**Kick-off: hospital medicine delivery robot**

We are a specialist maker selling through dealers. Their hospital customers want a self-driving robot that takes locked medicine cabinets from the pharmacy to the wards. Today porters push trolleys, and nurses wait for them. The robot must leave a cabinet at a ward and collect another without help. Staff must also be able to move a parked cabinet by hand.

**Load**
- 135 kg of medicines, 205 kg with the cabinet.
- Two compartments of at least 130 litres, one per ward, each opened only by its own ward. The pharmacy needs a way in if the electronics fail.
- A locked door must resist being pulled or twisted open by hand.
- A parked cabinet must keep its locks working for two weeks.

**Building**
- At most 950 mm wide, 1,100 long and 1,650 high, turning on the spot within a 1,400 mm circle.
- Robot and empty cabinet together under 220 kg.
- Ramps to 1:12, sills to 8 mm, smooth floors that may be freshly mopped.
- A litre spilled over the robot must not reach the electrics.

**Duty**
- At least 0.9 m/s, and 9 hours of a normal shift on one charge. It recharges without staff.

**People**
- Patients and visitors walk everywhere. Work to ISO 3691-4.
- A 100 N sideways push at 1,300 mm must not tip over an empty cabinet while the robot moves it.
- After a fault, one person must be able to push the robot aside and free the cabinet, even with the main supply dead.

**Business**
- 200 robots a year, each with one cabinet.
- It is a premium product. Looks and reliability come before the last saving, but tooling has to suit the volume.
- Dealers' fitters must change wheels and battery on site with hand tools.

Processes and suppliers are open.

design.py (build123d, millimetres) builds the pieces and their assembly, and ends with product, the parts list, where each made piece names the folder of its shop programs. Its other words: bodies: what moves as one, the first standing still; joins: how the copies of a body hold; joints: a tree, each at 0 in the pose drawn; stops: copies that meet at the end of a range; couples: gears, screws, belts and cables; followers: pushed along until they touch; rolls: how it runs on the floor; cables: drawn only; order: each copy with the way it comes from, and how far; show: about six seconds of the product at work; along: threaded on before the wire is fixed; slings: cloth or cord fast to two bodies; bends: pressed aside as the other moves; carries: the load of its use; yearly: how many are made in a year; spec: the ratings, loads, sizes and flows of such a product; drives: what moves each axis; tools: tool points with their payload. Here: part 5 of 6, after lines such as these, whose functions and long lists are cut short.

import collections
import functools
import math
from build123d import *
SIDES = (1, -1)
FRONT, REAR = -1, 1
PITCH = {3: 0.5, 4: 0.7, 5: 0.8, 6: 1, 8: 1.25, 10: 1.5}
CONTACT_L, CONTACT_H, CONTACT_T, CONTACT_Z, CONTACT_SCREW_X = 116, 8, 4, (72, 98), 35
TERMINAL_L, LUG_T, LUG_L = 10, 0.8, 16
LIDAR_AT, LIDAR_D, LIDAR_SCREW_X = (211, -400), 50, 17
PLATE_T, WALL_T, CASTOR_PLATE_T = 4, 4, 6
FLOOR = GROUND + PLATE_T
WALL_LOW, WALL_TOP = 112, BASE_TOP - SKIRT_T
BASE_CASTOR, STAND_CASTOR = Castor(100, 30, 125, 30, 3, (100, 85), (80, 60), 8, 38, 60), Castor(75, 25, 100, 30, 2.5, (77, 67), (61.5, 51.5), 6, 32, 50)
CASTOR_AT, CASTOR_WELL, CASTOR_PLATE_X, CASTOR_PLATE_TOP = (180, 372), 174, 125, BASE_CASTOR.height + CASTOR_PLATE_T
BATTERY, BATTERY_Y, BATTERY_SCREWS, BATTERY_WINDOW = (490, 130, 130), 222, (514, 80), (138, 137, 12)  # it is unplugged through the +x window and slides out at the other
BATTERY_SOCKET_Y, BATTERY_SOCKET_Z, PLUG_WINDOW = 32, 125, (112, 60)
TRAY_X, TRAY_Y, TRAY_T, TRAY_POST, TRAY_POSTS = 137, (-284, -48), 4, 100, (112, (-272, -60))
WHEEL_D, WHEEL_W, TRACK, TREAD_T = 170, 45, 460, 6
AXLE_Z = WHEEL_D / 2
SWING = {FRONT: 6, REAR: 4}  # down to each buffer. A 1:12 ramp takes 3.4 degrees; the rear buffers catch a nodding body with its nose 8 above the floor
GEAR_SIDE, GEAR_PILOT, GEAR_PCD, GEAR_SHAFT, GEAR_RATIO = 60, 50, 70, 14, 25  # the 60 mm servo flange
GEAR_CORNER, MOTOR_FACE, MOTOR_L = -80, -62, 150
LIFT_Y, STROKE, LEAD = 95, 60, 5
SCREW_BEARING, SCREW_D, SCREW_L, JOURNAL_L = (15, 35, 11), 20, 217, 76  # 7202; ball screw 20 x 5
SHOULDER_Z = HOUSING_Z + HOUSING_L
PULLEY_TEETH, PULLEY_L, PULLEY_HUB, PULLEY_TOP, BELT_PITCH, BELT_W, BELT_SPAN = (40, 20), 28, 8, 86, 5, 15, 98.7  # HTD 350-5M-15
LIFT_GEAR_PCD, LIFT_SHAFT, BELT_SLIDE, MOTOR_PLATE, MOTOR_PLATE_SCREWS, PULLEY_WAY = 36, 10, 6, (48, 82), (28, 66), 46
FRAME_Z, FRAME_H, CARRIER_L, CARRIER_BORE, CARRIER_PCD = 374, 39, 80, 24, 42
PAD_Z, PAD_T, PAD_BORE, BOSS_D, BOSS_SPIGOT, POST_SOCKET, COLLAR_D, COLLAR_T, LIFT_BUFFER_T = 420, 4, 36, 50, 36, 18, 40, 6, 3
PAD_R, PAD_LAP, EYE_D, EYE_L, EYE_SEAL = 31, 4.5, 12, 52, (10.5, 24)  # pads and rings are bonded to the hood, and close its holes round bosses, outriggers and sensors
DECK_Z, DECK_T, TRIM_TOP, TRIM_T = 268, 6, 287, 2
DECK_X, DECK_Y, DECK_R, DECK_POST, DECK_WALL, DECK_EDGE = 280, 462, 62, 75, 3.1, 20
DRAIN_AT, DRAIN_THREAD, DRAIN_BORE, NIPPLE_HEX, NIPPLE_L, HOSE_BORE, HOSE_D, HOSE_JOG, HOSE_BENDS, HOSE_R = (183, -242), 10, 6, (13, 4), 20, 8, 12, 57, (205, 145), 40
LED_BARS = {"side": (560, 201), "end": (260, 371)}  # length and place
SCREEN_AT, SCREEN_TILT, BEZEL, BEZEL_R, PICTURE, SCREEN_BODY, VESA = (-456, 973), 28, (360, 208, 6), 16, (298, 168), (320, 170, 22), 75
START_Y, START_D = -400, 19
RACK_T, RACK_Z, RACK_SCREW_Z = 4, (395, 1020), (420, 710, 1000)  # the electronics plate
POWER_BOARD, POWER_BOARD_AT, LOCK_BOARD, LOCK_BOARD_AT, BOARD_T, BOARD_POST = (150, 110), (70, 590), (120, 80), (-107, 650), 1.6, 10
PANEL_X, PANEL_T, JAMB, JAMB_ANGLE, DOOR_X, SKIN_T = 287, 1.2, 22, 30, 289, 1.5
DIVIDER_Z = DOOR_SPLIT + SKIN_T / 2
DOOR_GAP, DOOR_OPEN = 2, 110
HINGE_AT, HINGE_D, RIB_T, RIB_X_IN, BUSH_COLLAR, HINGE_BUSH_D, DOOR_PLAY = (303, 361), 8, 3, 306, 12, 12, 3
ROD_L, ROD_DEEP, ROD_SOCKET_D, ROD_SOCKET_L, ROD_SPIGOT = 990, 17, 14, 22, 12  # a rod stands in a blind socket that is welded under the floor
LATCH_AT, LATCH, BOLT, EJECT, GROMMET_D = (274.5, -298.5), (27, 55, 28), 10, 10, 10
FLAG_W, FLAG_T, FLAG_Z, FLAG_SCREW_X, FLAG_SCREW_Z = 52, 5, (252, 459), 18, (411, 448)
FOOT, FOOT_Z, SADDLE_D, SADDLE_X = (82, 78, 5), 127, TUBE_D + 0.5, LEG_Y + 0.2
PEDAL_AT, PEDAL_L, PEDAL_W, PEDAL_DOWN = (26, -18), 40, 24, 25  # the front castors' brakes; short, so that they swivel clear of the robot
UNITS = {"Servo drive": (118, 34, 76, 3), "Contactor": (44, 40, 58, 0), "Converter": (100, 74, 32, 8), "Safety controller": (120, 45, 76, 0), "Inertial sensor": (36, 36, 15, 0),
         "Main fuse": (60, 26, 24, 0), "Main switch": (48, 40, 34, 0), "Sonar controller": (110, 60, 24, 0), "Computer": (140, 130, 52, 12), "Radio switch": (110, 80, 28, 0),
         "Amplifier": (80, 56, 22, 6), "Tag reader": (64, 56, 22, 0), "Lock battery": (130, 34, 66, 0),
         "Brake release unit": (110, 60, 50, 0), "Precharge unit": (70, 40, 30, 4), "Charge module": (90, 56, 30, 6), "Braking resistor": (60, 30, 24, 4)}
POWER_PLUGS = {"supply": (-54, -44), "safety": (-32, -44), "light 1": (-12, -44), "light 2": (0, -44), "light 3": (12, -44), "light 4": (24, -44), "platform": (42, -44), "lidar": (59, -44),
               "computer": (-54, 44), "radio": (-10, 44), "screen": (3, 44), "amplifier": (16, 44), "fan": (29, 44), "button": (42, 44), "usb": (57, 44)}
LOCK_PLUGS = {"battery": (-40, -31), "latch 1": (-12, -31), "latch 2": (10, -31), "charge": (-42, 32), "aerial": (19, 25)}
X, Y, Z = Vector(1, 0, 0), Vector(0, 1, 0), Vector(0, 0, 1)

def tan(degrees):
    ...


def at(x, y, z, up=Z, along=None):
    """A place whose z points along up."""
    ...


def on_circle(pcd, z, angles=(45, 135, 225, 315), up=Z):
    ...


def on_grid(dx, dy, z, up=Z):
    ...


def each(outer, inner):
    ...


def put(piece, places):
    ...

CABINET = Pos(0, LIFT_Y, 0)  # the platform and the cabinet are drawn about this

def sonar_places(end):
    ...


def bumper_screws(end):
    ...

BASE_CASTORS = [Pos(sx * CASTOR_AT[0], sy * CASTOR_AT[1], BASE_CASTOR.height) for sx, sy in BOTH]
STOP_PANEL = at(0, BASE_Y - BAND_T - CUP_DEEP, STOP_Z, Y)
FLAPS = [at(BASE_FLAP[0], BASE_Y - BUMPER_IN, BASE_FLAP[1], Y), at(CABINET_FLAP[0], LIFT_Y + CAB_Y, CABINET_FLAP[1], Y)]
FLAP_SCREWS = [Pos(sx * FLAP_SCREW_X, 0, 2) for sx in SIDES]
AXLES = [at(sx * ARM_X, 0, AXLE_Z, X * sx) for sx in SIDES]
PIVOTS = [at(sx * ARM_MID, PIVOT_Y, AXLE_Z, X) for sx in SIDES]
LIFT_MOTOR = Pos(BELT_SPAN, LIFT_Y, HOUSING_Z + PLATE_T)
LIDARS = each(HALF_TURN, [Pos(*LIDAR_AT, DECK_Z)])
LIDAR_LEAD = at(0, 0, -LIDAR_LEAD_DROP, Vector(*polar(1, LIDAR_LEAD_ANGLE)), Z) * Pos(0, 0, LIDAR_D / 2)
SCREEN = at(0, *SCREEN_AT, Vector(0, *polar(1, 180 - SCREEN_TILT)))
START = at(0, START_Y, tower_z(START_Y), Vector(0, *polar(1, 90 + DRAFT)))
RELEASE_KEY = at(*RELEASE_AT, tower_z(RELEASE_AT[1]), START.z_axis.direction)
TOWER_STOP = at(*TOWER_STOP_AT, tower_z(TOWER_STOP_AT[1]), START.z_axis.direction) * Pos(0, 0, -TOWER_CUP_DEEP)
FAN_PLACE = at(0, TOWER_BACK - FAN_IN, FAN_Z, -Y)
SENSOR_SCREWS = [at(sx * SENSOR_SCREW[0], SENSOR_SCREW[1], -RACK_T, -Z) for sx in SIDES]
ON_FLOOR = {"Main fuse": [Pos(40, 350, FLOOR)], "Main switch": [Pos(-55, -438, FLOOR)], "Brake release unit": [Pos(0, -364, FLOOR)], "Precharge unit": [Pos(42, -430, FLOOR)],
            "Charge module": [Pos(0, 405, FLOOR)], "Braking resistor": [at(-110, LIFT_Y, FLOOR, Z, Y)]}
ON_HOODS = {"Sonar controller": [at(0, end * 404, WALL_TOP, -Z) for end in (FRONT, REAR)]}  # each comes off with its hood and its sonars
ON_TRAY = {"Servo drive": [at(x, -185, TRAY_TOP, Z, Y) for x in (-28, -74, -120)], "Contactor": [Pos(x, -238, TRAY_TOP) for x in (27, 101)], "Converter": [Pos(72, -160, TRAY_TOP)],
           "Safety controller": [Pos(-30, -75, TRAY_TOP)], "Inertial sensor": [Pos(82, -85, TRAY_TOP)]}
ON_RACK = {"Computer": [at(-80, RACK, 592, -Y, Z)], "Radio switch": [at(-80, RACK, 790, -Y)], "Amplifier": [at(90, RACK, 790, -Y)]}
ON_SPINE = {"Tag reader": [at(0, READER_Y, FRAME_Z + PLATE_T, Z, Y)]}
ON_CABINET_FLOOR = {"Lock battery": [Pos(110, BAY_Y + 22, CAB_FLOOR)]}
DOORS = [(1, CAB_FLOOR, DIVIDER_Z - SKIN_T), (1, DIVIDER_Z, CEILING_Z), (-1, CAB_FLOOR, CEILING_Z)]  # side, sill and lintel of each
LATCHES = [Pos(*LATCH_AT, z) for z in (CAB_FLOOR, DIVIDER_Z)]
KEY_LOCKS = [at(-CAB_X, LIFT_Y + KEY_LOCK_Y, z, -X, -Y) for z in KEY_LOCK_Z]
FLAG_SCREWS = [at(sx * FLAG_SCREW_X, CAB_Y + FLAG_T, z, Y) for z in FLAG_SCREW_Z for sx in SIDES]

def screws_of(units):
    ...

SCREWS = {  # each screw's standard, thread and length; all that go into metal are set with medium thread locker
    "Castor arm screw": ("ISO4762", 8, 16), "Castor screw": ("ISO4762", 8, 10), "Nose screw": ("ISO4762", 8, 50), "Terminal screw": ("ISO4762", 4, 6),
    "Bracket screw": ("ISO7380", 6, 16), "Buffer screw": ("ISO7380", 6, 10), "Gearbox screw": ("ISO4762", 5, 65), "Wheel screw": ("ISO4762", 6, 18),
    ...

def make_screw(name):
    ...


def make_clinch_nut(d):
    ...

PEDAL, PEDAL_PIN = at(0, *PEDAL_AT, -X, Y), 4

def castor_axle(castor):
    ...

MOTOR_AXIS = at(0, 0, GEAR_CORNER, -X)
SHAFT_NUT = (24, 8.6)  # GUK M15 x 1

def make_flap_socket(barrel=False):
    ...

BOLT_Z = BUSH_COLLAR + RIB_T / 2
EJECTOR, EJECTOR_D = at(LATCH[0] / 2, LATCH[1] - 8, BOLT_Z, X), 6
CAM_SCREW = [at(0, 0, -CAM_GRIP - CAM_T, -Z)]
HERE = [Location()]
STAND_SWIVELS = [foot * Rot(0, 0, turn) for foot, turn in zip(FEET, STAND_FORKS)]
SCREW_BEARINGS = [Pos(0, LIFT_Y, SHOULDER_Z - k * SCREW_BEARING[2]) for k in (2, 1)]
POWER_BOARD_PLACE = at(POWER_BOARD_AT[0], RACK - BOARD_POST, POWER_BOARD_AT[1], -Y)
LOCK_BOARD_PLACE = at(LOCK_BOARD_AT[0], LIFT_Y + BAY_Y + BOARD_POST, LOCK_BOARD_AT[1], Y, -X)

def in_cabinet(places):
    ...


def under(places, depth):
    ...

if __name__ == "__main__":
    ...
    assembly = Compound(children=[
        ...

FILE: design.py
        *put(make_clinch_nut(4), under(in_cabinet(FLAG_SCREWS), FLAG_T + PANEL_T)),  # Flag nut
        *put(make_flap_socket(barrel=True), FLAPS[1:]),  # Cabinet socket
        *put(make_screw("Socket screw"), each(FLAPS[1:], FLAP_SCREWS)),  # Socket screw
        *put(make_clinch_nut(3), under(each(FLAPS[1:], FLAP_SCREWS), 2 + PANEL_T)),  # Flap nut
    ])


# ================================================================ the product: pieces

STEEL, SHEET_STEEL, SCREW_STEEL, ALU, ALU_SHEET, EPDM, ACETAL = "mild steel S235", "steel DC01", "free-cutting steel 11SMnPb30", "aluminium 6061-T6", "aluminium 5052-H32", "rubber EPDM", "acetal (POM)"
WHITE, WHITE_COAT, SILVER, BLACK = "#f4f5f8 plastic", "#f4f5f8 paint", "#b9bcc4 paint", "#141518 plastic"
MADE = {  # material and finish, and the pieces that have them
    (STEEL, "#2a2c30 paint"): ["Floor plate", "Front wall", "Rear wall", "Bulkhead", "Front bulkhead", "Battery wall", "Keel", "Lift rib", "Pivot rib", "Castor plate", "Hood tab",
                               "Castor guard", "Lift spine", "Lift arm", "Pad boss", "Outrigger"],
    (STEEL, "zinc steel"): ["Lift plate", "Motor plate", "Bearing cap", "Gusset"],
    (SHEET_STEEL, "zinc steel"): ["Rod keeper"],
    (STEEL, SILVER): ["Docking flag"],
    (STEEL, WHITE_COAT): ["Hoop", "Hoop sleeve", "Side rail", "Bearer", "Ballast bar", "Foot plate", "Cam keeper", "Flag rib", "Rod socket"],
    (SHEET_STEEL, WHITE_COAT): ["Cabinet floor", "Front panel", "Rear panel", "Sill", "Side frame", "Divider", "Divider angle", "Ceiling", "Shelf ledge", "Bay cover", "Lead duct", "Lead riser"],
    ("steel C45", "blackened steel"): ["Pivot pin", "Wheel hub"],
    (SCREW_STEEL, "blackened steel"): ["Bearing spacer", "Pulley sleeve", "Bearing housing", "Stop collar"],
    ("hardened shaft steel", "bright steel"): ["Guide post"],
    ("stainless steel 304", "stainless steel"): ["Shelf", "Door rod"],
    (ALU, "aluminium"): ["Pivot bracket", "Swing arm", "Nose spacer", "Castor arm", "Wheel rim", "Lift spacer", "Deck prop", "Nut carrier", "Guide housing"],
    ("aluminium 6063-T6", "aluminium"): ["Upright", "Crossbar"],
    ("aluminium 6063-T6", WHITE_COAT): ["Ward door bar", "Service door bar"],
    (ALU_SHEET, "aluminium"): ["Drive tray", "Deck plate", "Front trim", "Rear trim", "Limit bracket", "Electronics plate", "Screen bracket", "Sensor bracket", "Speaker bracket",
                               "Coaming", "Deck dam", "Wheel arch"],
    (ALU_SHEET, SILVER): ["Front band", "Rear band", "Chevron trim"],
    (ALU_SHEET, WHITE_COAT): ["Tower back", "Ward door", "Service door", "Door rib", "Service rib", "Door pan", "Door baffle"],
    ("copper", "nickel"): ["Charging contact"],
    ("ABS", WHITE): ["Front skirt", "Rear skirt", "Base top", "Deck cover", "Tower shell", "Lower panel", "Cover block", "Fan collar", "Roof cap", "Roof boss"],
    ("ABS", SILVER): ["Screen surround", "Lift hood"],
    ("PC", "#d5f1fa plastic"): ["Diffuser"],
    ("acrylic", BLACK): ["Bow-tie window"],
    (ACETAL, BLACK): ["Charging block", "Locating cone", "Hinge bush"],
    ("PA12", SILVER): ["Right funnel", "Left funnel", "Stop cup", "Tower stop cup"],
    ("PA12", "#141518 paint"): ["Oval surround"],
    (EPDM, "black rubber"): ["Front bumper", "Rear bumper", "Front backing", "Rear backing", "Switch hatch", "Lift buffer", "Deck pad", "Sensor seal"],
    (EPDM, "light grey rubber"): ["Door seal"],
    ("TPU", "#a5ab3c rubber"): ["Tyre"],
    ("FR4", "green plastic"): ["Power board", "Lock board"]}
STANDARD = {name: f"{standard} {'M' * (standard != 'TAPPING')}{d}x{length}" for name, (standard, d, length) in SCREWS.items()} | {
    "Pin clip": "DIN6799 9", "Hub bearing outer": "BEARING 6205", "Hub bearing inner": "BEARING 6205", "Guide washer": "ISO7089 M5", "Foot nut": "ISO7040 M6", "Cabinet nut": "ISO7040 M8",
    "Set screw": "ISO4026 M4x6", "Block insert": "INSERT M4x8", "Clinch standoff": "STANDOFF M3x10", "Flag nut": "CLINCH M4", "Flap nut": "CLINCH M3",
    "Chassis nut": "CLINCH M6", "Strap nut": "CLINCH M5", "Shelf nut": "CLINCH M4", "Floor nut": "CLINCH M4", "Latch nut": "CLINCH M3", "Keeper nut": "CLINCH M4"}


def xyz(v):
    return [round(c, 4) + 0 for c in v]

def threads(d, places, depth, male=False, pitch=None):
    """Threads that run from each place into the piece."""
    return [{"male": male, "d": d, "pitch": pitch or PITCH[d], "from": xyz(p.position), "to": xyz((p * Pos(0, 0, -depth)).position)} for p in places]


def bought(name, material, finish, grams, threads=None, **more):
    return {"bought": name, "material": material, "finish": finish, "grams": grams, **({"threads": threads} if threads else {}), **more}


def castor(use, size, rating, *grams):
    name = f"institutional swivel castor {size.d} x {size.width}, {size.height} high, plate {size.plate[0]} x {size.plate[1]} for M{size.bolt}, polyurethane, {rating}"
    parts = [("top", "steel", "zinc steel"), ("fork", "steel", "zinc steel"), ("wheel", "polyurethane", "#4a5356 rubber"), ("pedal", "steel", "zinc steel")]
    return {f"{use} castor {part}": bought(name, material, finish, mass) for (part, material, finish), mass in zip(parts, grams)}


def standoff(d, length, grams):
    return bought(f"hexagon standoff M{d} x {length}, male and female", "steel", "zinc steel", grams, threads(d, HERE, 6, True) + threads(d, [Pos(0, 0, length)], min(length - 3, 9)))


GEARMOTOR = "right-angle planetary gearbox 25:1 with servo motor 48 V 400 W, 3000 rpm, encoder and 24 V spring brake"
LIFT_SERVO = "servo motor 48 V 100 W, 3000 rpm, with 10:1 planetary gear, encoder and 24 V spring brake"
BALL_SCREW, THRUST_PAIR = "ball screw and nut 20 x 5, thread 217 long, 15.2 kN", "angular contact ball bearing 7202, 15 x 35 x 11"
STOP_BUTTON, CAM_LOCK = "emergency stop button 22 mm, 34 mm head, twist release, 2 NC", "quarter-turn key lock 19 x 16 with an 8 mm square, keyed alike"
LIDAR, SOLID_LIDAR, MONITOR = "navigation laser scanner 270 degrees, 24 V 3 W, Ethernet, with switched zones and zone outputs", "solid-state lidar 12 V 6 W, Ethernet", "touch monitor 13.3 inch, 12 V 10 W, VESA 75"
FAN_UNIT, SOLENOID = "axial fan 60 x 60 x 15, 12 V 1.6 W, 28 m3/h", "solenoid cabinet latch 12 V 1 A, sprung bolt 10 mm, locked without power, with 8 N ejector and state switch"
KEY_SWITCH, EDGE_SWITCH = "flush key switch 19 mm, three positions, one of them held against a spring, 2 NO, 24 V 3 A", "safety tape switch 12 x 2, self-adhesive, 24 V, with 8k2 end resistor"
BOUGHT = castor("Base", BASE_CASTOR, "150 kg", 295, 304, 198) | castor("Stand", STAND_CASTOR, "75 kg", 153, 194, 87) | castor("Brake", STAND_CASTOR, "75 kg, with tread brake", 153, 200, 87, 25) | {
    "Pivot bush": bought("flanged composite bush 12 x 14 x 12, flange 20", "steel with bronze and PTFE lining", "tin-plated steel", 5),
    "Rocker buffer": bought("rubber stop buffer 25 x 20, one tapped hole M6", "rubber", "black rubber", 19, threads(6, [at(0, 0, 0, -Z)], 7)),
    "Bore circlip": bought("bore circlip DIN 472 52 x 2, groove 55 x 2.15", "spring steel", "blackened steel", 8.8, flexible=True),
    "Shaft circlip": bought("shaft circlip DIN 471 25 x 1.2, groove 23.9 x 1.3", "spring steel", "blackened steel", 1.8, flexible=True),
    "Wheel gearbox": bought(GEARMOTOR, "aluminium and steel", "aluminium", 1750, threads(5, on_circle(GEAR_PCD, 0), 8)),
    "Gearbox shaft": bought(GEARMOTOR, "steel", "bright steel", 140),
    "Wheel motor": bought(GEARMOTOR, "aluminium, iron and copper", "black paint", 1500),
    "Wheel rotor": bought(GEARMOTOR, "steel and magnets", "bright steel", 300),
    "Key": bought("parallel key DIN 6885 A 5 x 5 x 20", "steel C45", "bright steel", 3.7),
    "Screw bearing outer": bought(THRUST_PAIR, "bearing steel", "bright steel", 31),
    "Screw bearing inner": bought(THRUST_PAIR, "bearing steel", "bright steel", 14),
    "Ball screw": bought(BALL_SCREW, "bearing steel", "bright steel", 590, threads(SCREW_BEARING[0], [at(0, 0, SHOULDER_Z - JOURNAL_L, -Z)], 11, True, 1)),
    "Ball nut": bought(BALL_SCREW, "bearing steel", "grey steel", 338),
    "Shaft nut": bought("self-locking shaft nut GUK M15 x 1", "steel", "zinc steel", 16, threads(SCREW_BEARING[0], [Pos(0, 0, SHAFT_NUT[1])], SHAFT_NUT[1], pitch=1)),
    "Screw pulley": bought("timing pulley round-tooth 5 mm, 40 teeth, for 15 wide, bore 15 with keyway", "aluminium", "aluminium", 176),
    "Motor pulley": bought("timing pulley round-tooth 5 mm, 20 teeth, for 15 wide, bore 10", "aluminium", "aluminium", 42, threads(4, [at(10.5, 0, PULLEY_HUB / 2, X)], 5.5)),
    "Lift belt": bought("timing belt round-tooth 5 mm, 15 wide, endless, 350 long, 70 teeth", "rubber", "black rubber", 20, flexible=True),
    "Lift motor": bought(LIFT_SERVO, "aluminium, iron and copper", "black paint", 1050, threads(4, on_circle(LIFT_GEAR_PCD, 0, up=-Z), 9)),
    "Lift motor shaft": bought(LIFT_SERVO, "steel", "bright steel", 50),
    "Guide bush": bought("composite plain bush 20 x 23 x 25, ISO 3547", "steel with bronze and PTFE lining", "tin-plated steel", 19),
    "Carrier washer": bought("thick washer DIN 7349 M6, 6.4 x 17 x 3", "steel", "zinc steel", 4.6),
    "Limit switch": bought("inductive proximity switch M8 x 1, 24 V, 2 mm", "brass", "nickel", 18, threads(8, [Pos(0, 0, 40)], 40, True, 1)),
    "Limit switch nut": bought("panel nut M8 x 1", "brass", "nickel", 2, threads(8, HERE, 3, pitch=1)),
    "Cabinet sensor": bought("diffuse photoelectric sensor M12 x 1, 24 V, 100 mm", "brass", "nickel", 30, threads(EYE_D, [Pos(0, 0, 40)], 40, True, 1)),
    "Cabinet sensor nut": bought("panel nut M12 x 1", "brass", "nickel", 4, threads(EYE_D, HERE, 4, pitch=1)),
    "Cabinet tag": bought("passive RFID disc 30 x 3, for metal, self-adhesive", "PA6", BLACK, 3),
    "Check strap": bought("webbing check strap 20 wide, keyhole eyelets for M5 430 apart, 2 kN", "polyester webbing", "#3a3d44 rubber", 12, flexible=True),
    "Battery": bought("lithium iron phosphate battery 48 V 35 Ah, with protection board and thermistor, plugs at one end", "cells in a steel case", "#23262b paint", 19500),
    "Main fuse": bought("fuse 40 A 80 V DC in a covered holder", "PA6", BLACK, 70),
    "Main switch": bought("battery main switch 63 A 60 V DC", "PA6", "red plastic", 110),
    "Sonar controller": bought("ultrasonic controller, 8 channels, 24 V 2 W, CAN, with switched ranges and a stop output", "ABS", BLACK, 130),
    "Servo drive": bought("servo drive 48 V 15 A, 45 A peak, runs down to 20 V, CAN, with jog input, braking chopper, brake output and safe torque off", "aluminium", "black paint", 340),
    "Contactor": bought("DC contactor 50 A 60 V, coil 24 V 3 W, with mirror contact", "PA6", BLACK, 190),
    "Converter": bought("DC converter 48 V to 24 V 10 A", "aluminium", "aluminium", 420),
    "Safety controller": bought("programmable safety controller 24 V 5 W: 16 inputs, safe speed, 8 safety outputs of 2 A, 4 signal outputs", "PA6", "yellow plastic", 350),
    "Brake release unit": bought("back-up supply 24 V 3 A, two switched outputs with diodes and soft start, with its own 24 V 1.1 Ah lithium iron phosphate battery, protection board and thermistor",
                                 "ABS", "light grey plastic", 450),
    "Braking resistor": bought("braking resistor 4.7 ohm 50 W, 500 J a pulse, in an aluminium case", "aluminium", "aluminium", 70),
    "Precharge unit": bought("precharge module 60 V: relay with 24 V coil, and 22 ohm 50 W resistor", "aluminium", "aluminium", 110),
    "Charge module": bought("charge input module 60 V 15 A: two ideal-diode inputs and a 20 A fuse", "aluminium", "black paint", 160),
    "Front edge switch": bought(f"{EDGE_SWITCH}, 830 long", "PVC", BLACK, 30), "Rear edge switch": bought(f"{EDGE_SWITCH}, 250 long", "PVC", BLACK, 10),
    "Release switch": bought(KEY_SWITCH, "zinc", "chrome", 35, threads(START_D, HERE, 16, True, 1)), "Release switch plug": bought(KEY_SWITCH, "brass", "chrome", 12),
    "Release switch nut": bought("panel nut M19 x 1", "brass", "nickel", 3, threads(START_D, HERE, 3, pitch=1)),
    "Terminal post": bought("hexagon standoff M4 x 10, male and female, brass", "brass", "nickel", 3.5, threads(4, HERE, CONTACT_T, True) + threads(4, [Pos(0, 0, TERMINAL_L)], TERMINAL_L - 3)),
    "Cable lug": bought("crimp ring terminal M4, 2.5 mm2", "copper", "tin-plated steel", 1.5),
    "Aerial": bought("Wi-Fi puck aerial 46 x 14, 2.4 GHz, for metal, self-adhesive, with U.FL lead", "ABS", BLACK, 30),
    "Inertial sensor": bought("inertial sensor, 6 axes, 5 V 0.3 W", "aluminium", "orange paint", 35),
    "Computer": bought("fanless computer 24 V 35 W, with CAN, Ethernet and USB", "aluminium", "dark grey paint", 1150),
    "Radio switch": bought("Wi-Fi client with Ethernet switch and two aerials, 12 V 6 W", "steel", "blue paint", 380),
    "Amplifier": bought("audio amplifier 12 V, 2 x 5 W", "aluminium", "black paint", 120),
    "Tag reader": bought("RFID tag reader 5 V 1 W, USB, range 100 mm", "ABS", "light grey plastic", 90),
    "Lock battery": bought("lithium iron phosphate battery 12 V 4 Ah, with protection board, and a 10k thermistor on a third wire", "cells in ABS", "blue plastic", 520),
    "Tray post": standoff(4, TRAY_POST, 33), "Hood post": standoff(4, WALL_TOP - CASTOR_PLATE_TOP, 27), "Deck post": standoff(4, DECK_POST, 25),
    "Frame post": standoff(4, FRAME_H - PLATE_T, 12), "Board post": standoff(3, BOARD_POST, 1.8),
    "Grommet": bought("cable grommet for a 10 mm hole in sheet to 2 mm, bore 5", "rubber", "black rubber", 0.5),
    "Drain nipple": bought("hose nipple M10 x 1, barbed for an 8 mm hose", "brass", "nickel", 10, threads(DRAIN_THREAD, [Pos(0, 0, DECK_T)], DECK_T, True, 1)),
    "Drain hose": bought("silicone hose 8 x 12, 255 long", "silicone rubber", "light grey rubber", 19),
    "Slot nut": bought("slot nut for slot 8, M5, with spring ball", "steel", "zinc steel", 7, threads(5, [Pos(0, 0, 1.5)], 5.9)),
    "Charging socket": bought("charging socket with a sprung flap, 2 poles and pilot, 60 V 15 A", "PA6", "#c9ccd2 plastic", 30),
    "Cabinet socket": bought("DC barrel socket 5.5 x 2.1 with a sprung flap, 24 V 3 A", "PA6", "#c9ccd2 plastic", 18),
    "Sonar": bought("ultrasonic transducer 10 mm, 40 kHz, with bezel and lead", "aluminium", "#3a3d44 paint", 4),
    "Stop button body": bought(STOP_BUTTON, "PA6", "chrome", 32, threads(22, HERE, 13, True, 1.5)),
    "Stop button head": bought(STOP_BUTTON, "PA6", "#c8202c plastic", 14),
    "Stop button nut": bought("panel nut M22 x 1.5", "PA6", BLACK, 2, threads(22, HERE, 6, pitch=1.5)),
    "Start button": bought("panel push button 19 mm, 1 NO, 24 V", "PC", WHITE, 12, threads(START_D, HERE, 16, True, 1)),
    "Start button nut": bought("panel nut M19 x 1", "brass", "nickel", 3, threads(START_D, HERE, 3, pitch=1)),
    "Lidar base": bought(LIDAR, "aluminium", WHITE_COAT, 110, threads(3, [Pos(sx * LIDAR_SCREW_X, 0) for sx in SIDES], 8)),
    "Lidar dome": bought(LIDAR, "PC", "#16222e plastic", 40),
    "Side light": bought("LED light bar 24 V 4 W, 560 long, self-adhesive", "aluminium", "white plastic", 40),
    "End light": bought("LED light bar 24 V 2 W, 260 long, self-adhesive", "aluminium", "white plastic", 19),
    "Front lidar": bought(SOLID_LIDAR, "aluminium", "black paint", 400, threads(4, SENSOR_SCREWS, RACK_T + 7)),
    "Front lidar pane": bought(SOLID_LIDAR, "glass", "#6f8a1e plastic", 25),
    "Depth camera": bought("stereo depth camera 5 V 3 W, USB", "aluminium", "black paint", 120, threads(4, SENSOR_SCREWS, RACK_T + 7)),
    "Slot camera": bought("short-range depth camera 5 V 1.5 W, USB", "PC", BLACK, 35),
    "Speaker": bought("loudspeaker 52 mm, 4 ohm 5 W", "steel and ferrite", BLACK, 75),
    "Speaker membrane": bought("waterproof acoustic membrane 0.3 thick, cut to 122 x 80, self-adhesive round its edge", "expanded PTFE", BLACK, 2),
    "Fan frame": bought(FAN_UNIT, "PBT-GF30", BLACK, 24), "Fan rotor": bought(FAN_UNIT, "PBT-GF30", "dark grey plastic", 17),
    "Touch screen": bought(MONITOR, "PC-ABS and steel", BLACK, 1100, threads(4, on_grid(VESA, VESA, -SCREEN_BODY[2], -Z), 8)),
    "Screen glass": bought(MONITOR, "glass", "#363a48 plastic", 190),
    "Latch": bought(SOLENOID, "steel and copper", "zinc steel", 125), "Latch bolt": bought(SOLENOID, "steel", "bright steel", 28), "Latch ejector": bought(SOLENOID, "steel", "bright steel", 9),
    "Key lock barrel": bought(CAM_LOCK, "zinc", "chrome", 18, threads(19, HERE, 16, True, 1)), "Key lock plug": bought(CAM_LOCK, "zinc", "chrome", 14, threads(5, CAM_SCREW, 10)),
    "Key lock cam": bought("cam 35 long with lead-in ramps, for an 8 mm square", "steel", "zinc steel", 18),
    "Key lock nut": bought("panel nut M19 x 1", "brass", "nickel", 3, threads(19, HERE, 3, pitch=1))}
PIECES = {name: {"folder": name.lower().replace(" ", "_").replace("-", "_"), "material": material, "finish": finish} for (material, finish), names in MADE.items() for name in names}
PIECES |= {name: {"bought": standard} for name, standard in STANDARD.items()} | BOUGHT

# ================================================================ the product: what moves


def lot(k, *names):
    """The k-th set of each piece; a name, or a name and its number of copies in a set."""
    sets = [(name, 1) if isinstance(name, str) else name for name in names]
    return [f"{name}-{(k - 1) * count + n}" for name, count in sets for n in range(1, count + 1)]


def every(*names):
    return lot(1, *names)


def joined(how, host, *guests):
    return [[guest, host, how] for group in guests for guest in ([group] if isinstance(group, str) else group)]


def hinge(name, on, place, **more):
    return {"name": name, "type": "hinge", "on": on, "moves": name, "at": xyz(place.position), "axis": xyz(place.z_axis.direction), **more}


def slide(name, on, place, travel, **more):
    return hinge(name, on, place, range=travel, **more) | {"type": "slide"}


HANDS = {1: "right", 2: "left"}  # as seen from the front
DOOR_NAMES = {1: "lower door", 2: "upper door", 3: "service door"}
HANG = FOOT_Z - STAND_CASTOR.height  # the stand's castors above the floor
WHEEL_TORQUE, WHEEL_PEAK, WHEEL_SPEED = 29, 86, 720
LIFT_FORCE, LIFT_PEAK, LIFT_SPEED = 4000, 6000, 12.5  # the drive's current limits; motor and gearing would give 6.3 kN at rated torque
PAYLOAD_KG = 205  # the cabinet on its stand, and 135 kg in it

BODIES = {"base": every("Floor plate"),
          "platform": every("Ball nut", "Nut carrier", ("Nut screw", 6), ("Guide post", 4), ("Stop collar", 4), ("Collar screw", 4), "Lift spine", ("Lift arm", 2), ("Carrier screw", 4), "Tag reader",
                            ("Carrier washer", 4), ("Outrigger", 4), ("Sensor seal", 2),
                            ("Reader screw", 2), ("Cabinet sensor", 2), ("Cabinet sensor nut", 2), ("Pad boss", 4), ("Post screw", 4), ("Deck pad", 4), ("Frame post", 4), "Lift hood", ("Lift hood screw", 4)),
          "ball screw": every("Ball screw", ("Screw bearing inner", 2), "Pulley sleeve", "Screw pulley", "Shaft nut") + ["Key-3"],
          "lift pulley": every("Lift motor shaft", "Motor pulley", "Set screw"),
          "cabinet": every(("Hoop", 2), ("Hoop sleeve", 4), ("Ballast bar", 2), ("Side rail", 2), ("Bearer", 2), ("Foot plate", 4), ("Brake castor top", 2), ("Stand castor top", 2), ("Foot bolt", 16), ("Foot nut", 16), ("Locating cone", 2),
                           ("Cone screw", 2), "Cabinet floor", ("Cabinet bolt", 4), ("Cabinet nut", 4), "Front panel", "Rear panel", ("Sill", 2), "Side frame", "Divider", "Divider angle", "Ceiling", ("Shelf ledge", 4),
                           ("Cam keeper", 2), ("Shelf", 2), ("Shelf screw", 8), ("Shelf nut", 8), "Roof cap", ("Roof boss", 4), ("Roof screw", 4), ("Door rod", 2), ("Rod socket", 2), ("Door seal", 2),
                           ("Check strap", 3), ("Strap screw", 3), ("Strap nut", 3), ("Latch", 2), ("Latch screw", 4), ("Latch nut", 4), "Bay cover", ("Bay screw", 2), ("Grommet", 2), ("Clinch standoff", 4), "Aerial",
                           "Lock board", "Lock battery", ("Lock battery screw", 2), ("Floor nut", 4), "Cabinet tag", "Flag rib", "Docking flag", ("Flag screw", 4), ("Flag nut", 4), ("Socket screw", 2), ("Flap nut", 2),
                           "Cabinet socket", ("Lead duct", 2), ("Lead riser", 2), ("Rod keeper", 2), ("Keeper screw", 2), ("Keeper nut", 2)) + lot(2, ("Board screw", 4)),
          "service door": lot(3, ("Hinge bush", 2)) + lot(6, "Strap screw", "Strap nut") + every("Service door", "Service door bar", ("Service rib", 2), "Door baffle", ("Key lock barrel", 2), ("Key lock nut", 2)),
          "stop button": every("Stop button head"), "tower stop button": lot(2, "Stop button head"), "fan": every("Fan rotor"), "brake release": every("Release switch plug")}
JOINTS = [slide("platform", "base", CABINET * Pos(0, 0, FRAME_Z), [-STROKE, 0]) | {"name": "lift"},
          hinge("ball screw", "base", SCREW_BEARINGS[0]), hinge("lift pulley", "base", LIFT_MOTOR),
          slide("cabinet", "platform", CABINET * Pos(0, 0, PAD_Z), [0, STROKE - HANG], loose=True),  # it lies on four pads and two cones, and is left standing on its castors as the platform sinks
          hinge("service door", "cabinet", CABINET * at(-HINGE_AT[0], HINGE_AT[1], DIVIDER_Z, -Z), range=[0, DOOR_OPEN], after={"key lock 1": 90, "key lock 2": 90}),
          slide("stop button", "base", STOP_PANEL, [-5, 0]), slide("tower stop button", "base", TOWER_STOP, [-5, 0]), hinge("fan", "base", FAN_PLACE),
          hinge("brake release", "base", RELEASE_KEY, range=[-45, 45], holds_by=every("Release switch plug", "Release switch"))]  # lower, run, push
STOPS = [{"joint": "lift", "at": 0, "between": ["Stop collar-1", "Guide housing-1"]}, {"joint": "lift", "at": -STROKE, "between": ["Lift arm-2", "Lift buffer-1"]},
         *[{"joint": button, "at": -5, "between": lot(k, "Stop button head", "Stop button body")} for k, button in enumerate(("stop button", "tower stop button"), 1)]]
COUPLES = [{"follows": "ball screw", "drive": "lift", "ratio": -360 / LEAD, "between": ["Ball screw-1", "Ball nut-1"], "unit": True},
           {"follows": "lift pulley", "drive": "ball screw", "between": ["Motor pulley-1", "Screw pulley-1"], "belt": "Lift belt-1"}]
DRIVES = [{"joint": "lift", "by": ["Lift motor-1", "Lift motor shaft-1"], "rated": LIFT_FORCE, "peak": LIFT_PEAK, "speed": LIFT_SPEED, "brake": True}]
SLINGS = [[f"Check strap-{k}", "cabinet", door] for k, door in DOOR_NAMES.items()]  # a door shuts on its seal, and opens until its strap is taut
BENDS = [["Door seal-1", "Ward door bar-1"], ["Door seal-1", "Ward door bar-2"], ["Door seal-2", "Service door bar-1"]]
FOLLOWERS = []

for k, hand in HANDS.items():
    arm, wheel, rotor, axle = f"{hand} swing arm", f"{hand} wheel", f"{hand} rotor", AXLES[k - 1]
    BODIES[arm] = lot(k, "Swing arm", ("Pivot bush", 2), ("Hub bearing outer", 2), ("Bore circlip", 2), "Wheel gearbox", "Wheel motor", ("Gearbox screw", 4),
                      ("Nose spacer", 4), "Castor arm", ("Nose screw", 4), "Base castor top", ("Castor arm screw", 4))
    BODIES[wheel] = lot(k, "Wheel hub", ("Hub bearing inner", 2), "Bearing spacer", "Shaft circlip", "Gearbox shaft", "Key", "Wheel rim", "Tyre", ("Wheel screw", 4))
    BODIES[rotor] = lot(k, "Wheel rotor")
    JOINTS += [hinge(arm, "base", PIVOTS[k - 1], range=[-SWING[REAR], SWING[FRONT]]), hinge(wheel, arm, at(SIDES[k - 1] * TRACK / 2, 0, AXLE_Z, X)), hinge(rotor, arm, axle * MOTOR_AXIS)]
    STOPS += [{"joint": arm, "at": swing, "between": [f"Swing arm-{k}", buffer]} for swing, buffer in zip((SWING[FRONT], -SWING[REAR]), lot(k, ("Rocker buffer", 2)))]
    COUPLES += [{"follows": rotor, "drive": wheel, "ratio": GEAR_RATIO * SIDES[k - 1], "between": lot(k, "Wheel rotor", "Gearbox shaft"), "unit": True}]
    DRIVES += [{"joint": wheel, "by": lot(k, "Wheel motor", "Wheel rotor"), "rated": WHEEL_TORQUE, "peak": WHEEL_PEAK, "speed": WHEEL_SPEED, "brake": True}]

for use, size, bodies, swivels in (("Base", BASE_CASTOR, [f"{hand} swing arm" for hand in HANDS.values()] + ["base"] * 2, BASE_CASTORS),
                                   ("Brake", STAND_CASTOR, ["cabinet"] * 2, STAND_SWIVELS[:2]), ("Stand", STAND_CASTOR, ["cabinet"] * 2, STAND_SWIVELS[2:])):
    for k, (on, swivel) in enumerate(zip(bodies, swivels), 1):
        fork, wheel, pedal = f"{use.lower()} swivel {k}", f"{use.lower()} castor {k}", f"brake pedal {k}"
        BODIES |= {fork: lot(k, f"{use} castor fork"), wheel: lot(k, f"{use} castor wheel")}
        JOINTS += [hinge(fork, on, swivel), hinge(wheel, fork, swivel * castor_axle(size))]
        if use == "Brake":
            BODIES[pedal] = lot(k, "Brake castor pedal")
            JOINTS += [hinge(pedal, fork, swivel * PEDAL, range=[0, PEDAL_DOWN], holds_by=lot(k, "Brake castor pedal", "Brake castor fork"))]
            STOPS += [{"joint": pedal, "at": PEDAL_DOWN, "between": lot(k, "Brake castor pedal", "Brake castor wheel")}]

for k in (1, 2):
    door, bolt, ejector, lock, latch = DOOR_NAMES[k], f"latch {k}", f"ejector {k}", f"key lock {k}", CABINET * LATCHES[k - 1]
    BODIES |= {door: lot(k, "Ward door", "Ward door bar", "Door pan", ("Door rib", 2), ("Hinge bush", 2)) + lot(3 + k, "Strap screw", "Strap nut"), bolt: lot(k, "Latch bolt"), ejector: lot(k, "Latch ejector"),
               lock: lot(k, "Key lock plug", "Key lock cam", "Cam screw")}
    JOINTS += [hinge(door, "cabinet", CABINET * Pos(*HINGE_AT, DOORS[k - 1][1]), range=[0, DOOR_OPEN], after={bolt: BOLT}),
               slide(bolt, "cabinet", latch * at(0, 0, BOLT_Z, Y), [0, BOLT]), slide(ejector, "cabinet", latch * EJECTOR, [0, EJECT]),
               hinge(lock, "service door", KEY_LOCKS[k - 1], range=[0, 90], holds_by=lot(k, "Key lock plug", "Key lock barrel"))]
    FOLLOWERS += [{"joint": ejector, "between": [f"Latch ejector-{k}", f"Door rib-{2 * k - 1}"], "toward": 1}]
    DRIVES += [{"joint": bolt, "by": lot(k, "Latch", "Latch bolt"), "rated": 15, "peak": 20, "speed": 100}]

RIB_COPIES = every(("Door rib", 4), ("Service rib", 2))

# Covers are bonded with methacrylate and rubber with contact adhesive; diffusers, sonars and slot cameras with silicone, so that they can be cut free.
# The gutter's seams are stitch-welded and sealed, and the screws in it are set in sealant.
JOINS = (joined("weld", "Floor plate-1", every("Front wall", "Rear wall", "Bulkhead", "Front bulkhead", "Battery wall", "Keel", "Lift rib", ("Pivot rib", 4), ("Castor guard", 4)))
         + joined("weld", "Keel-1", every("Lift rib", "Front bulkhead", ("Pivot rib", 4))) + joined("weld", "Rear wall-1", every("Front wall", "Bulkhead", "Battery wall", ("Castor plate", 2)))
         + joined("weld", "Front wall-1", every("Front bulkhead", ("Pivot rib", 4), ("Hood tab", 2))) + joined("weld", "Bulkhead-1", every(("Castor plate", 2)))
         + joined("glue", "Front wall-1", every("Front backing", "Front edge switch")) + joined("glue", "Rear wall-1", every(("Rear edge switch", 2))) + joined("glue", "Rear bumper-1", "Rear backing-1")
         + joined("weld", "Deck plate-1", every("Front trim", "Rear trim", ("Coaming", 2), "Deck dam")) + joined("weld", "Rear trim-1", "Deck dam-1") + joined("weld", "Coaming-1", "Coaming-2")
         + joined("weld", "Lift spine-1", every(("Lift arm", 2))) + joined("glue", "Deck plate-1", every(("Side light", 2), ("End light", 2), ("Diffuser", 2)))
         + joined("glue", "Rear skirt-1", "Stop cup-1") + joined("glue", "Screen surround-1", "Screen bracket-1")
         + joined("glue", "Tower shell-1", every(("Cover block", 6), ("Speaker membrane", 2), "Screen surround", "Bow-tie window", "Oval surround", "Lower panel", "Chevron trim", "Tower stop cup"))
         + joined("glue", "Lower panel-1", "Right funnel-1", "Left funnel-1") + joined("glue", "Right funnel-1", "Slot camera-1") + joined("glue", "Left funnel-1", "Slot camera-2")
         + joined("glue", "Lift hood-1", every(("Deck pad", 4), ("Sensor seal", 2))) + [[*lot(k, "Lift buffer", "Guide housing"), "glue"] for k in range(1, 5)]
         + [[*lot(k, "Drain hose", "Drain nipple"), "press"] for k in (1, 2)] + [[*lot(k, "Ballast bar", "Bearer"), "weld"] for k in (1, 2)]
         + joined("weld", "Cabinet floor-1", every("Front panel", "Rear panel", ("Sill", 2), "Flag rib", ("Rod socket", 2), "Lead duct")) + joined("glue", "Roof cap-1", every(("Roof boss", 4)))
         + joined("weld", "Front panel-1", every("Divider", "Ceiling", ("Cam keeper", 2)), "Shelf ledge-2", "Shelf ledge-4") + joined("glue", "Front panel-1", every(("Door seal", 2)))
         + joined("weld", "Rear panel-1", "Divider-1", "Ceiling-1", "Shelf ledge-1", "Shelf ledge-3", "Flag rib-1", every(("Lead riser", 2)))
         + joined("weld", "Divider-1", "Divider angle-1", "Lead duct-2", "Lead riser-1") + joined("weld", "Ceiling-1", "Lead riser-2")
         + joined("weld", "Side frame-1", every("Cabinet floor", "Front panel", "Rear panel", "Divider", "Ceiling", ("Cam keeper", 2)))
         + joined("weld", "Service door-1", every("Service door bar", ("Service rib", 2), "Door baffle")) + [[f"Hinge bush-{k}", copy, "press"] for k, copy in enumerate(RIB_COPIES, 1)]
         + joined("glue", "Cabinet floor-1", "Cabinet tag-1") + joined("snap", "Cabinet floor-1", "Grommet-1")
         + joined("snap", "Ceiling-1", "Grommet-2") + joined("glue", "Ceiling-1", "Aerial-1"))
JOINS += [join for k in range(1, 5) for join in joined("press", f"Guide housing-{k}", lot(k, ("Guide bush", 2)))]
JOINS += [[*lot(k, "Block insert", "Cover block"), "press"] for k in range(1, 7)]  # set hot: the plastic flows into the knurl
CLINCHED = {"Floor plate-1": lot(1, ("Chassis nut", 4)), "Bulkhead-1": [f"Chassis nut-{n}" for n in (5, 6, 7)], "Front bulkhead-1": [f"Chassis nut-{n}" for n in (8, 9, 10)],
            "Rear panel-1": every(("Flag nut", 4), ("Flap nut", 2)), "Cabinet floor-1": every(("Floor nut", 4), ("Latch nut", 2)), "Divider-1": lot(2, ("Latch nut", 2)) + ["Strap nut-1"],
            "Ceiling-1": ["Strap nut-2", "Strap nut-3", *every(("Keeper nut", 2))], "Bay cover-1": every(("Clinch standoff", 4)),
            **{RIB_COPIES[2 * k - 1]: [f"Strap nut-{3 + k}"] for k in DOOR_NAMES},
            **{f"Shelf ledge-{ledge}": lot(k, ("Shelf nut", 2)) for k, ledge in enumerate((2, 1, 4, 3), 1)}}
JOINS += [join for sheet, nuts in CLINCHED.items() for join in joined("press", sheet, nuts)]  # clinched: the sheet flows into the shank's undercut
for k, end in ((1, "Rear"), (2, "Front")):
    JOINS += joined("glue", f"{end} skirt-1", f"{end} band-1", f"Base top-{k}", lot(3 - k, ("Sonar", 14))) + joined("weld", f"Lift arm-{k}", lot(3 - k, ("Pad boss", 2), ("Outrigger", 2)))
    JOINS += joined("glue", f"Base top-{k}", f"Sonar controller-{3 - k}") + joined("weld", f"Hoop-{k}", every(("Side rail", 2), ("Bearer", 2)), lot(k, ("Foot plate", 2), ("Hoop sleeve", 2)))
    JOINS += joined("press", f"Swing arm-{k}", lot(k, ("Pivot bush", 2))) + joined("press", f"Wheel hub-{k}", lot(k, ("Hub bearing inner", 2))) + joined("overmould", f"Wheel rim-{k}", f"Tyre-{k}")
    JOINS += joined("weld", f"Ward door-{k}", lot(k, "Ward door bar", "Door pan", ("Door rib", 2))) + joined("weld", f"Door pan-{k}", lot(k, ("Door rib", 2)))

# ================================================================ the product: order of assembly


def step(way, travel, *copies, **more):
    return [{"put": [c for group in copies for c in ([group] if isinstance(group, str) else group)], "from": xyz(way), "travel": travel, **more}]


def by(path, *copies, **more):
    return [{"put": list(copies), "path": [xyz(move) for move in path], **more}]


def start(*copies):
    return [{"put": list(copies)}]


def group(name, *steps):
    return [{"group": name, "steps": [s for part in steps for s in part]}]


def axial(name, places, travel=40, first=1):
    """Steps that put copies in, each along its own axis."""
    ways = {}
    for k, place in enumerate(places, first):
        ways.setdefault(tuple(xyz(place.z_axis.direction)), []).append(f"{name}-{k}")
    return [s for way, copies in ways.items() for s in step(way, travel, copies)]


def drive_module(k):
    out, (bearing, floater) = X * SIDES[k - 1], [lot(n, "Hub bearing outer", "Hub bearing inner") for n in (2 * k - 1, 2 * k)]
    gearmotor = group(f"gearmotor {k}", start(*lot(k, "Wheel gearbox", "Gearbox shaft", "Wheel motor", "Wheel rotor")), step(Y, 40, f"Key-{k}"))
    wheel = group(f"wheel {k}", start(f"Wheel rim-{k}"), [{"put": [f"Tyre-{k}"], "in_place": "poured"}])  # injected round the rim in its mould
    return gearmotor + wheel + group(
        f"drive module {k}", start(f"Swing arm-{k}"), step(X, 20, f"Pivot bush-{2 * k - 1}"), step(-X, 20, f"Pivot bush-{2 * k}"),
        step(out, 60, f"Bore circlip-{2 * k - 1}"), step(out, 60, bearing), step(out, 60, f"Bore circlip-{2 * k}"), step(out, 60, f"Bearing spacer-{k}"), step(out, 30, floater),
        step(out, 70, f"Wheel hub-{k}"), step(-out, 20, f"Shaft circlip-{k}"), step(-out, 100, f"@gearmotor {k}"), step(out, 110, lot(k, ("Gearbox screw", 4))),
        step(out, 40, f"@wheel {k}"), step(out, 50, lot(k, ("Wheel screw", 4))), step(-Z, 110, f"Pivot bracket-{k}"), step(out, 130, f"Pivot pin-{k}"), step(Y, 30, lot(k, ("Pin clip", 2))))


def castor_unit(use, k):
    return lot(k, *[f"{use} castor {part}" for part in ("top", "fork", "wheel", "pedal")[:3 + (use == "Brake")]])


def rocker(k):
    return (step(Z, 280, f"@drive module {k}") + step(-Z, 40, lot(k, ("Bracket screw", 4))) + step(Z, 200, lot(k, ("Nose spacer", 4))) + by([Y * 130, Z * 200], f"Castor arm-{k}")
            + step(Z, 200, lot(k, ("Nose screw", 4))))


def hood(k, end, way, *more):
    return group(f"{end} hood", start(f"{end} skirt-1"), step(Z, 20, f"Base top-{k}"), step(-Z, 140, f"Sonar controller-{3 - k}"), step(Y * way, 500, f"{end} band-1"), axial("Sonar", sonar_places(way), 25, 29 - 14 * k), *more)


def clinched(sheet, way):
    return group(sheet, start(sheet), step(way, 10, CLINCHED[sheet]))


def guide(k):
    return group(f"guide {k}", start(f"Guide housing-{k}"), step(-Z, 40, f"Guide bush-{2 * k - 1}"), step(Z, 40, f"Guide bush-{2 * k}"), step(Z, 20, f"Lift buffer-{k}"))


def door(k, skin, bar, inside, *more):
    ribs, bushes = (step(-Z, 40, pair[0]) + step(Z, 40, pair[1]) for pair in (RIB_COPIES[2 * k - 2:2 * k], lot(k, ("Hinge bush", 2))))  # it is coated between the two
    return group(DOOR_NAMES[k], start(skin), step(Y, 20, bar), inside, ribs, step(Z, 30, f"Strap nut-{3 + k}"), bushes, step(-Z, 20, f"Strap screw-{3 + k}"), *more)


def unit_steps(units, way, travel, screw):
    return step(way, travel, *[every((name, len(places))) for name, places in units.items()]) + step(way, travel, every((screw, len(screws_of(units)))))

ORDER = [s for part in (
    start("Floor plate-1"), step(-Z, 10, CLINCHED["Floor plate-1"]), clinched("Bulkhead-1", -Z), clinched("Front bulkhead-1", -Z),
    step(Z, 20, "@Bulkhead-1", "@Front bulkhead-1", "Battery wall-1", "Lift rib-1"), step(Z, 260, "Keel-1"), step(Z, 260, every(("Pivot rib", 4))),
    step(Y, 200, lot(1, ("Castor guard", 2))), step(-Y, 200, lot(2, ("Castor guard", 2))), step(Y, 200, every(("Castor plate", 2))),
    step(-Y, 500, "Front wall-1"), step(Y, 500, "Rear wall-1"), step(Z, 200, every(("Hood tab", 2))),
    step(Z, 250, every(("Rocker buffer", 4))), step(-Z, 40, every(("Buffer screw", 4))), drive_module(1), drive_module(2), rocker(1), rocker(2),
    *[step(-Z, 140, castor_unit("Base", k)) for k in range(1, 5)], step(-Z, 140, every(("Castor arm screw", 8), ("Castor screw", 8))),
    step(Z, 250, every(("Wheel arch", 2), ("Drain hose", 2))), step(Z, 250, every(("Arch screw", 4))),

    group("lift motor", start("Lift motor-1", "Lift motor shaft-1"), step(-Z, 50, "Motor plate-1"), step(-Z, 50, every(("Lift motor screw", 4))), step(-Z, 50, "Motor pulley-1"), step(X, 50, "Set screw-1")),
    group("screw", start("Ball screw-1", "Ball nut-1"), step(-Z, 90, "Bearing cap-1"), *[step(-Z, 90, lot(k, "Screw bearing outer", "Screw bearing inner")) for k in (2, 1)],
          step(-Z, 90, "Bearing housing-1"), step(-Z, 90, "Lift plate-1"), step(Z, 60, every(("Housing screw", 4))), step(-Z, 70, "Pulley sleeve-1"), step(X, 140, "Key-3"), step(-Z, 50, "Screw pulley-1"),
          step(-Z, 20, "Shaft nut-1"), step(Z, 300, "@lift motor"), [{"put": ["Lift belt-1"], "in_place": "wound"}],  # the belt is slipped over both pulleys
          step(Z, 300, every(("Motor plate screw", 4))), step(Z, 100, "Nut carrier-1"), step(-Z, 60, every(("Nut screw", 6)))),
    step(Z, 250, every(("Lift spacer", 4), ("Deck prop", 4))), step(-Z, 40, every(("Spacer screw", 4), ("Prop screw", 4))), step(Z, 250, "@screw"), step(Z, 350, every(("Lift plate screw", 4))),

    step(-X, 600, "Battery-1"), step(Z, 350, every(("Battery screw", 4))), unit_steps(ON_FLOOR, Z, 350, "Floor unit screw"), step(Z, 350, every(("Tray post", 4))),
    group("tray", start("Drive tray-1"), unit_steps(ON_TRAY, Z, 100, "Tray unit screw")), step(Z, 260, "@tray"), step(Z, 260, every(("Tray screw", 4))),
    group("charger", start("Charging block-1"), step(Y, 20, every(("Charging contact", 2))), step(-Y, 20, every(("Contact screw", 4), ("Terminal post", 2)))), step(Y, 30, "@charger"), step(Y, 30, every(("Charger screw", 2))),
    by([-Y * 8, Z * 250], *every(("Cable lug", 2))), by([-Y * 12, Z * 250], *every(("Terminal screw", 2))), step(-Y, 500, "Front backing-1", "Front edge switch-1"), step(Y, 500, "Rear backing-1", every(("Rear edge switch", 2))),
    step(-Y, 500, "Front bumper-1"), step(Y, 500, "Rear bumper-1"), step(-Y, 20, "Switch hatch-1"), axial("Bumper screw", bumper_screws(FRONT) + bumper_screws(REAR)),
    step(Y, 40, "Charging socket-1"), step(Y, 30, every(("Flap screw", 2))), step(Z, 280, every(("Hood post", 4))),
    hood(1, "Rear", REAR, step(-Y, 500, "Stop cup-1"), step(Y, 50, "Stop button body-1", "Stop button head-1"), step(-Y, 480, "Stop button nut-1")),
    hood(2, "Front", FRONT), step(Y, 500, "@Rear hood"), step(-Y, 500, "@Front hood"), step(Z, 180, every(("Hood screw", 8))),

    group("rack", start("Electronics plate-1"), unit_steps(ON_RACK, -Y, 80, "Rack unit screw"), step(-Y, 80, every(("Board post", 4))), step(-Y, 80, "Power board-1"), step(-Y, 80, every(("Board screw", 4))),
          step(-Y, 80, every(("Sensor bracket", 2))), step(-Y, 140, every(("Sensor leg screw", 4))), step(-Y, 80, "Front lidar-1", "Front lidar pane-1"), step(-Y, 80, "Depth camera-1"), step(-Z, 40, every(("Sensor screw", 4)))),
    group("back", start("Tower back-1"), step(-Y, 20, "Fan collar-1"), step(-Y, 20, "Fan frame-1", "Fan rotor-1"), step(Y, 40, every(("Fan screw", 4)))),
    *[group(f"speaker {k}", start(f"Speaker bracket-{k}"), step(-Y, 60, f"Speaker-{k}"), step(-Y, 40, lot(k, ("Speaker screw", 4)))) for k in (1, 2)], *[guide(k) for k in range(1, 5)],
    group("deck", start("Deck plate-1"), step(-Y, 200, "Front trim-1"), step(Y, 780, "Rear trim-1"), step(Z, 50, "Coaming-1", "Deck dam-1"), step(Z, 50, "Coaming-2"),
          step(-Z, 20, every(("Drain nipple", 2), ("Side light", 2), ("End light", 2))),
          step(Z, 120, every(("Deck post", 6)), [f"@guide {k}" for k in range(1, 5)]), step(Z, 100, every(("Guide washer", 16))),
          step(Z, 100, every(("Guide screw", 16))),  # left slack until the lift frame is on and has been run down, then tightened through its arms
          step(-Z, 100, "Limit bracket-1"), step(Z, 100, every(("Limit screw", 2))),
          step(-Z, 260, every(("Guide post", 4))), step(-Z, 80, every(("Stop collar", 4))), step(-Z, 80, every(("Collar screw", 4))), step(Y, 60, every(("Limit switch", 2))), step(Y, 60, every(("Limit switch nut", 2))),
          *[step(-Z, 150, lot(k, "Lidar base", "Lidar dome")) for k in (1, 2)], step(Z, 120, every(("Lidar screw", 4))),
          step(Z, 120, every(("Upright", 2))), step(-Z, 180, every(("Upright screw", 2))), step(Z, 800, every(("Slot nut", 16))), step(Z, 800, every(("Gusset", 2))), step(X, 30, every(("Gusset screw", 4))),
          step(Z, 800, every(("Sole screw", 4))), step(Z, 60, "Crossbar-1"), step(X, 150, "Crossbar screw-1"), step(-X, 150, "Crossbar screw-2"), step(-Z, 180, every(("Diffuser", 2))),
          step(Z, 800, "@speaker 1", "@speaker 2"), step(Z, 800, every(("Speaker foot screw", 4))), step(-Y, 160, "@rack"), step(-Y, 160, every(("Rack screw", 6)))),
    step(Z, 300, "@deck"), by([Z * 60, Y * 40, Z * 800], *every(("Deck screw", 6))), step(Z, 850, lot(2, ("Prop screw", 4))),
    by([Y * 30, Z * 850], "@back"), step(Y, 60, every(("Back screw", 6))), by([Y * 6, Z * 850], "Deck cover-1"), step(Z, 800, every(("Deck cover screw", 6))),
    group("lift frame", start("Lift spine-1"), step(-Z, 50, every(("Lift arm", 2))), step(Z, 50, every(("Pad boss", 4), ("Outrigger", 4))),  # the four sockets are then bored in one set-up
          step(Z, 50, every(("Frame post", 4))), unit_steps(ON_SPINE, Z, 50, "Reader screw"), step(Z, 50, every(("Cabinet sensor", 2))), step(Z, 50, every(("Cabinet sensor nut", 2)))),
    group("lift hood", start("Lift hood-1"), step(Z, 20, every(("Deck pad", 4), ("Sensor seal", 2)))),
    step(Z, 760, "@lift frame"), step(Z, 760, every(("Post screw", 4), ("Carrier washer", 4))), step(Z, 760, every(("Carrier screw", 4))), step(Z, 780, "@lift hood"), step(Z, 760, every(("Lift hood screw", 4))),

    group("screen", start("Screen surround-1"), step(-SCREEN.z_axis.direction, 120, "Screen bracket-1"), step(-Y, 120, "Touch screen-1", "Screen glass-1"),
          step(-SCREEN.z_axis.direction, 120, every(("Screen screw", 4)))),
    group("funnels", start("Lower panel-1"), step(Y, 20, "Right funnel-1", "Left funnel-1"), step(Y, 20, every(("Slot camera", 2)))),
    group("shell", start("Tower shell-1"), step(Y, 180, every(("Speaker membrane", 2))), step(Y, 40, every(("Cover block", 6))), step(Y, 20, every(("Block insert", 6))), step(-Y, 120, "@screen"), step(-Y, 60, "@funnels"), step(-Y, 40, "Bow-tie window-1", "Chevron trim-1"),
          step(Y, 180, "Oval surround-1"), step(START.z_axis.direction, 40, "Start button-1"),
          step(START.z_axis.direction, 50, "Release switch-1", "Release switch plug-1"), step(-START.z_axis.direction, 30, "Start button nut-1"), step(-START.z_axis.direction, 50, "Release switch nut-1"),
          step(-START.z_axis.direction, 30, "Tower stop cup-1"), step(START.z_axis.direction, 80, lot(2, "Stop button body", "Stop button head")), step(-START.z_axis.direction, 50, "Stop button nut-2")),
    step(-Y, 220, "@shell"), step(Y, 800, every(("Shell screw", 6))),

    group("stand", start(*every(("Bearer", 2), ("Side rail", 2))), step(Z, 40, every(("Ballast bar", 2))), step(-Y, 60, "Hoop-1"), step(Y, 60, "Hoop-2"), step(Z, 40, every(("Hoop sleeve", 4))), step(-Z, 20, every(("Foot plate", 4))),
          *[step(-Z, 20, castor_unit(use, k)) for use in ("Brake", "Stand") for k in (1, 2)],
          *[by([X * sx * 40, -Z * 130], *every(("Foot nut", 16))[k::2]) for k, sx in enumerate(SIDES)], step(Z, 25, every(("Foot bolt", 16))),
          step(-Z, 40, every(("Locating cone", 2))), step(Z, 60, every(("Cone screw", 2)))),
    *[door(k, f"Ward door-{k}", f"Ward door bar-{k}", step(-X, 60, f"Door pan-{k}")) for k in (1, 2)],
    door(3, "Service door-1", "Service door bar-1", step(Z, 500, "Door baffle-1"), *[step(-X, 60, lot(k, "Key lock barrel", "Key lock plug")) for k in (1, 2)], step(X, 60, every(("Key lock nut", 2)))),
    group("bay", start("Bay cover-1"), step(-Y, 40, every(("Clinch standoff", 4))), step(Y, 60, "Lock board-1"), step(Y, 60, lot(2, ("Board screw", 4)))),
    group("roof", start("Roof cap-1"), step(-Z, 60, every(("Roof boss", 4)))),
    group("divider", start("Divider-1"), step(-Z, 30, lot(2, ("Latch nut", 2))), step(Z, 10, "Strap nut-1"), step(-Z, 30, "Divider angle-1"), step(Z, 30, "Lead duct-2")),
    group("ceiling", start("Ceiling-1"), step(Z, 10, "Strap nut-2", "Strap nut-3"), step(-Z, 10, every(("Keeper nut", 2)))),
    clinched("Rear panel-1", -Y), *[clinched(f"Shelf ledge-{k}", -Z) for k in range(1, 5)],
    group("front", start("Front panel-1"), step(Y, 80, "@Shelf ledge-2", "@Shelf ledge-4")), group("rear", start("@Rear panel-1"), step(-Y, 80, "@Shelf ledge-1", "@Shelf ledge-3", every(("Lead riser", 2)))),
    group("cabinet", start("Cabinet floor-1"), step(-Z, 10, CLINCHED["Cabinet floor-1"]), step(-Z, 30, every(("Rod socket", 2))), step(Z, 20, "Side frame-1", "Lead duct-1"),
          step(-Y, 100, every(("Cam keeper", 2))), step(X, 620, "@divider"),  # the frame sets the height of the doors' openings
          step(-Y, 100, "@front"), step(Y, 100, "@rear"), step(-Z, 60, "Flag rib-1"), step(X, 60, "Sill-1"), step(-X, 60, "Sill-2"), step(Z, 20, "@ceiling"),
          step(Z, 30, every(("Grommet", 2), "Aerial")), step(-Z, 60, "Cabinet tag-1"), step(Y, 20, "Docking flag-1"), step(Y, 40, "Cabinet socket-1"), step(Y, 30, every(("Flag screw", 4), ("Socket screw", 2))),
          by([Z * 20, -Y * 100, X * 400], "Lock battery-1"), step(Z, 30, every(("Lock battery screw", 2))), by([-Y * 100, Z * 10, X * 620], "@bay"), step(Z, 30, every(("Bay screw", 2))),
          step(-Z, 100, "@stand"), step(Z, 60, every(("Cabinet bolt", 4))), step(-Z, 30, every(("Cabinet nut", 4))), by([Z * 25, X * 620], "Shelf-1", "Shelf-2"), step(Z, 30, every(("Shelf screw", 8))),
          *[step(X, 100, lot(k, "Latch", "Latch bolt", "Latch ejector")) for k in (1, 2)], step(Z, 40, every(("Latch screw", 4))), step(X, 100, "Door seal-1"), step(-X, 100, "Door seal-2"),
          step(-Z, 40, every(("Strap screw", 3))), step(-X, 120, "@service door"), *[by([X * 10, Y * 50 + Z * up * 20, X * 690], f"Key lock cam-{k}") for k, up in enumerate(SIDES, 1)],
          step(X, 700, every(("Cam screw", 2))),
          *[step(X, 120, f"@{DOOR_NAMES[k]}", aside={f"Latch bolt-{k}": [0, BOLT, 0]}) for k in (1, 2)], step(Z, ROD_L + 20, every(("Door rod", 2))),
          step(Z, 30, every(("Rod keeper", 2))), step(Z, 30, every(("Keeper screw", 2))), step(Z, 60, "@roof"), step(-Z, 40, every(("Roof screw", 4))),  # driven with the doors swung open
          [{"put": [f"Check strap-{k}"], "in_place": "threaded"} for k in DOOR_NAMES]),  # hooked over its two screws with the door open, and these are then tightened
    step(Z, 1150, "@cabinet")) for s in part]

# ================================================================ the product: cables


def cable(d, finish, first, *route, on="base", to=None):
    """A cable from one (port, straight lead) by corners to another; ... keeps a coordinate. It ends on the body `to`."""
    def ends(port, lead):
        return [port.position, (port * Pos(0, 0, lead)).position]

    points = ends(*first)
    for corner in route[:-1]:
        points.append(Vector(*[old if new is ... else new for old, new in zip(points[-1], corner)]))
    points += ends(*route[-1])[::-1]
    ways = [(b - a).normalized() for a, b in zip(points, points[1:])]
    bodies = [on] * (len(points) - 2) + [to or on] * 2
    through = [[on, xyz(points[0]), xyz(ways[0])]]
    for body, point, a, b in zip(bodies[1:], points[1:], ways, ways[1:]):
        back = 3.3 * d * tan(a.get_angle(b) / 2)
        through += [[body, xyz(point - a * back), xyz(a)], [body, xyz(point + b * back), xyz(b)]] if back > 0.5 else []
    return {"d": d, "finish": finish, "through": through + [[bodies[-1], xyz(points[-1]), xyz(ways[-1])]]}


def socket(name, k, side, along, lead):
    length, width, height, _ = UNITS[name]
    place = (ON_FLOOR | ON_HOODS | ON_TRAY | ON_RACK).get(name) or in_cabinet((ON_SPINE | ON_CABINET_FLOOR)[name])
    return place[k - 1] * Pos(length / 4 + 1 + along, side * width / 4.4, height - 4), lead


def plug(name, lead):
    return (POWER_BOARD_PLACE * Pos(*POWER_PLUGS[name], BOARD_T) if name in POWER_PLUGS else LOCK_BOARD_PLACE * Pos(*LOCK_PLUGS[name], BOARD_T)), lead


def battery(pin, x, lead):
    """A lead's start on the battery's end, and its corners: up, in to x, and along y."""
    end, over = math.copysign(1, pin), FLOOR + BATTERY[2] + 38
    y, clear = BATTERY_Y + end * (BATTERY_SOCKET_Y + 12 * (abs(pin) - 2)), BATTERY[0] / 2 + 24
    return [(at(BATTERY[0] / 2 - 4, y, BATTERY_SOCKET_Z, X), 28), (clear, y, over), (x, y, over), (x, BATTERY_Y + end * (24 + lead), over)]


def sonar_lead(k, end, n, place):
    """The leads from sides and corners run round the skirt, outside the hood's posts."""
    sx = math.copysign(1, place.position.X)
    side, corner = [(sx * 250, end * 415, 180), (sx * 215, end * 452, ...), (sx * 120, ..., ...)], [(sx * 200, end * 452, 180), (sx * 120, ..., ...)]
    way = (side, corner, [], [])[min(n, 13 - n) // 2]
    return cable(2, DARK, (place * at(0, 0, -16, -Z), 16), *way, socket(SONARS, k, -end, 2.4 * (n - 6.5), 24))


def motor(k, socket_x, lead):
    return AXLES[k - 1] * Pos(MOTOR_FACE - socket_x, 0, GEAR_CORNER + GEAR_SIDE / 2 + 10), lead


def lidar(k, side):
    return LIDARS[k - 1] * LIDAR_LEAD * Pos(0, 2.5 * side), 60


def light(place, kind, sx, lead):
    return place * at(sx * (LED_BARS[kind][0] / 2 - 20), 4, -2.5, Y), lead
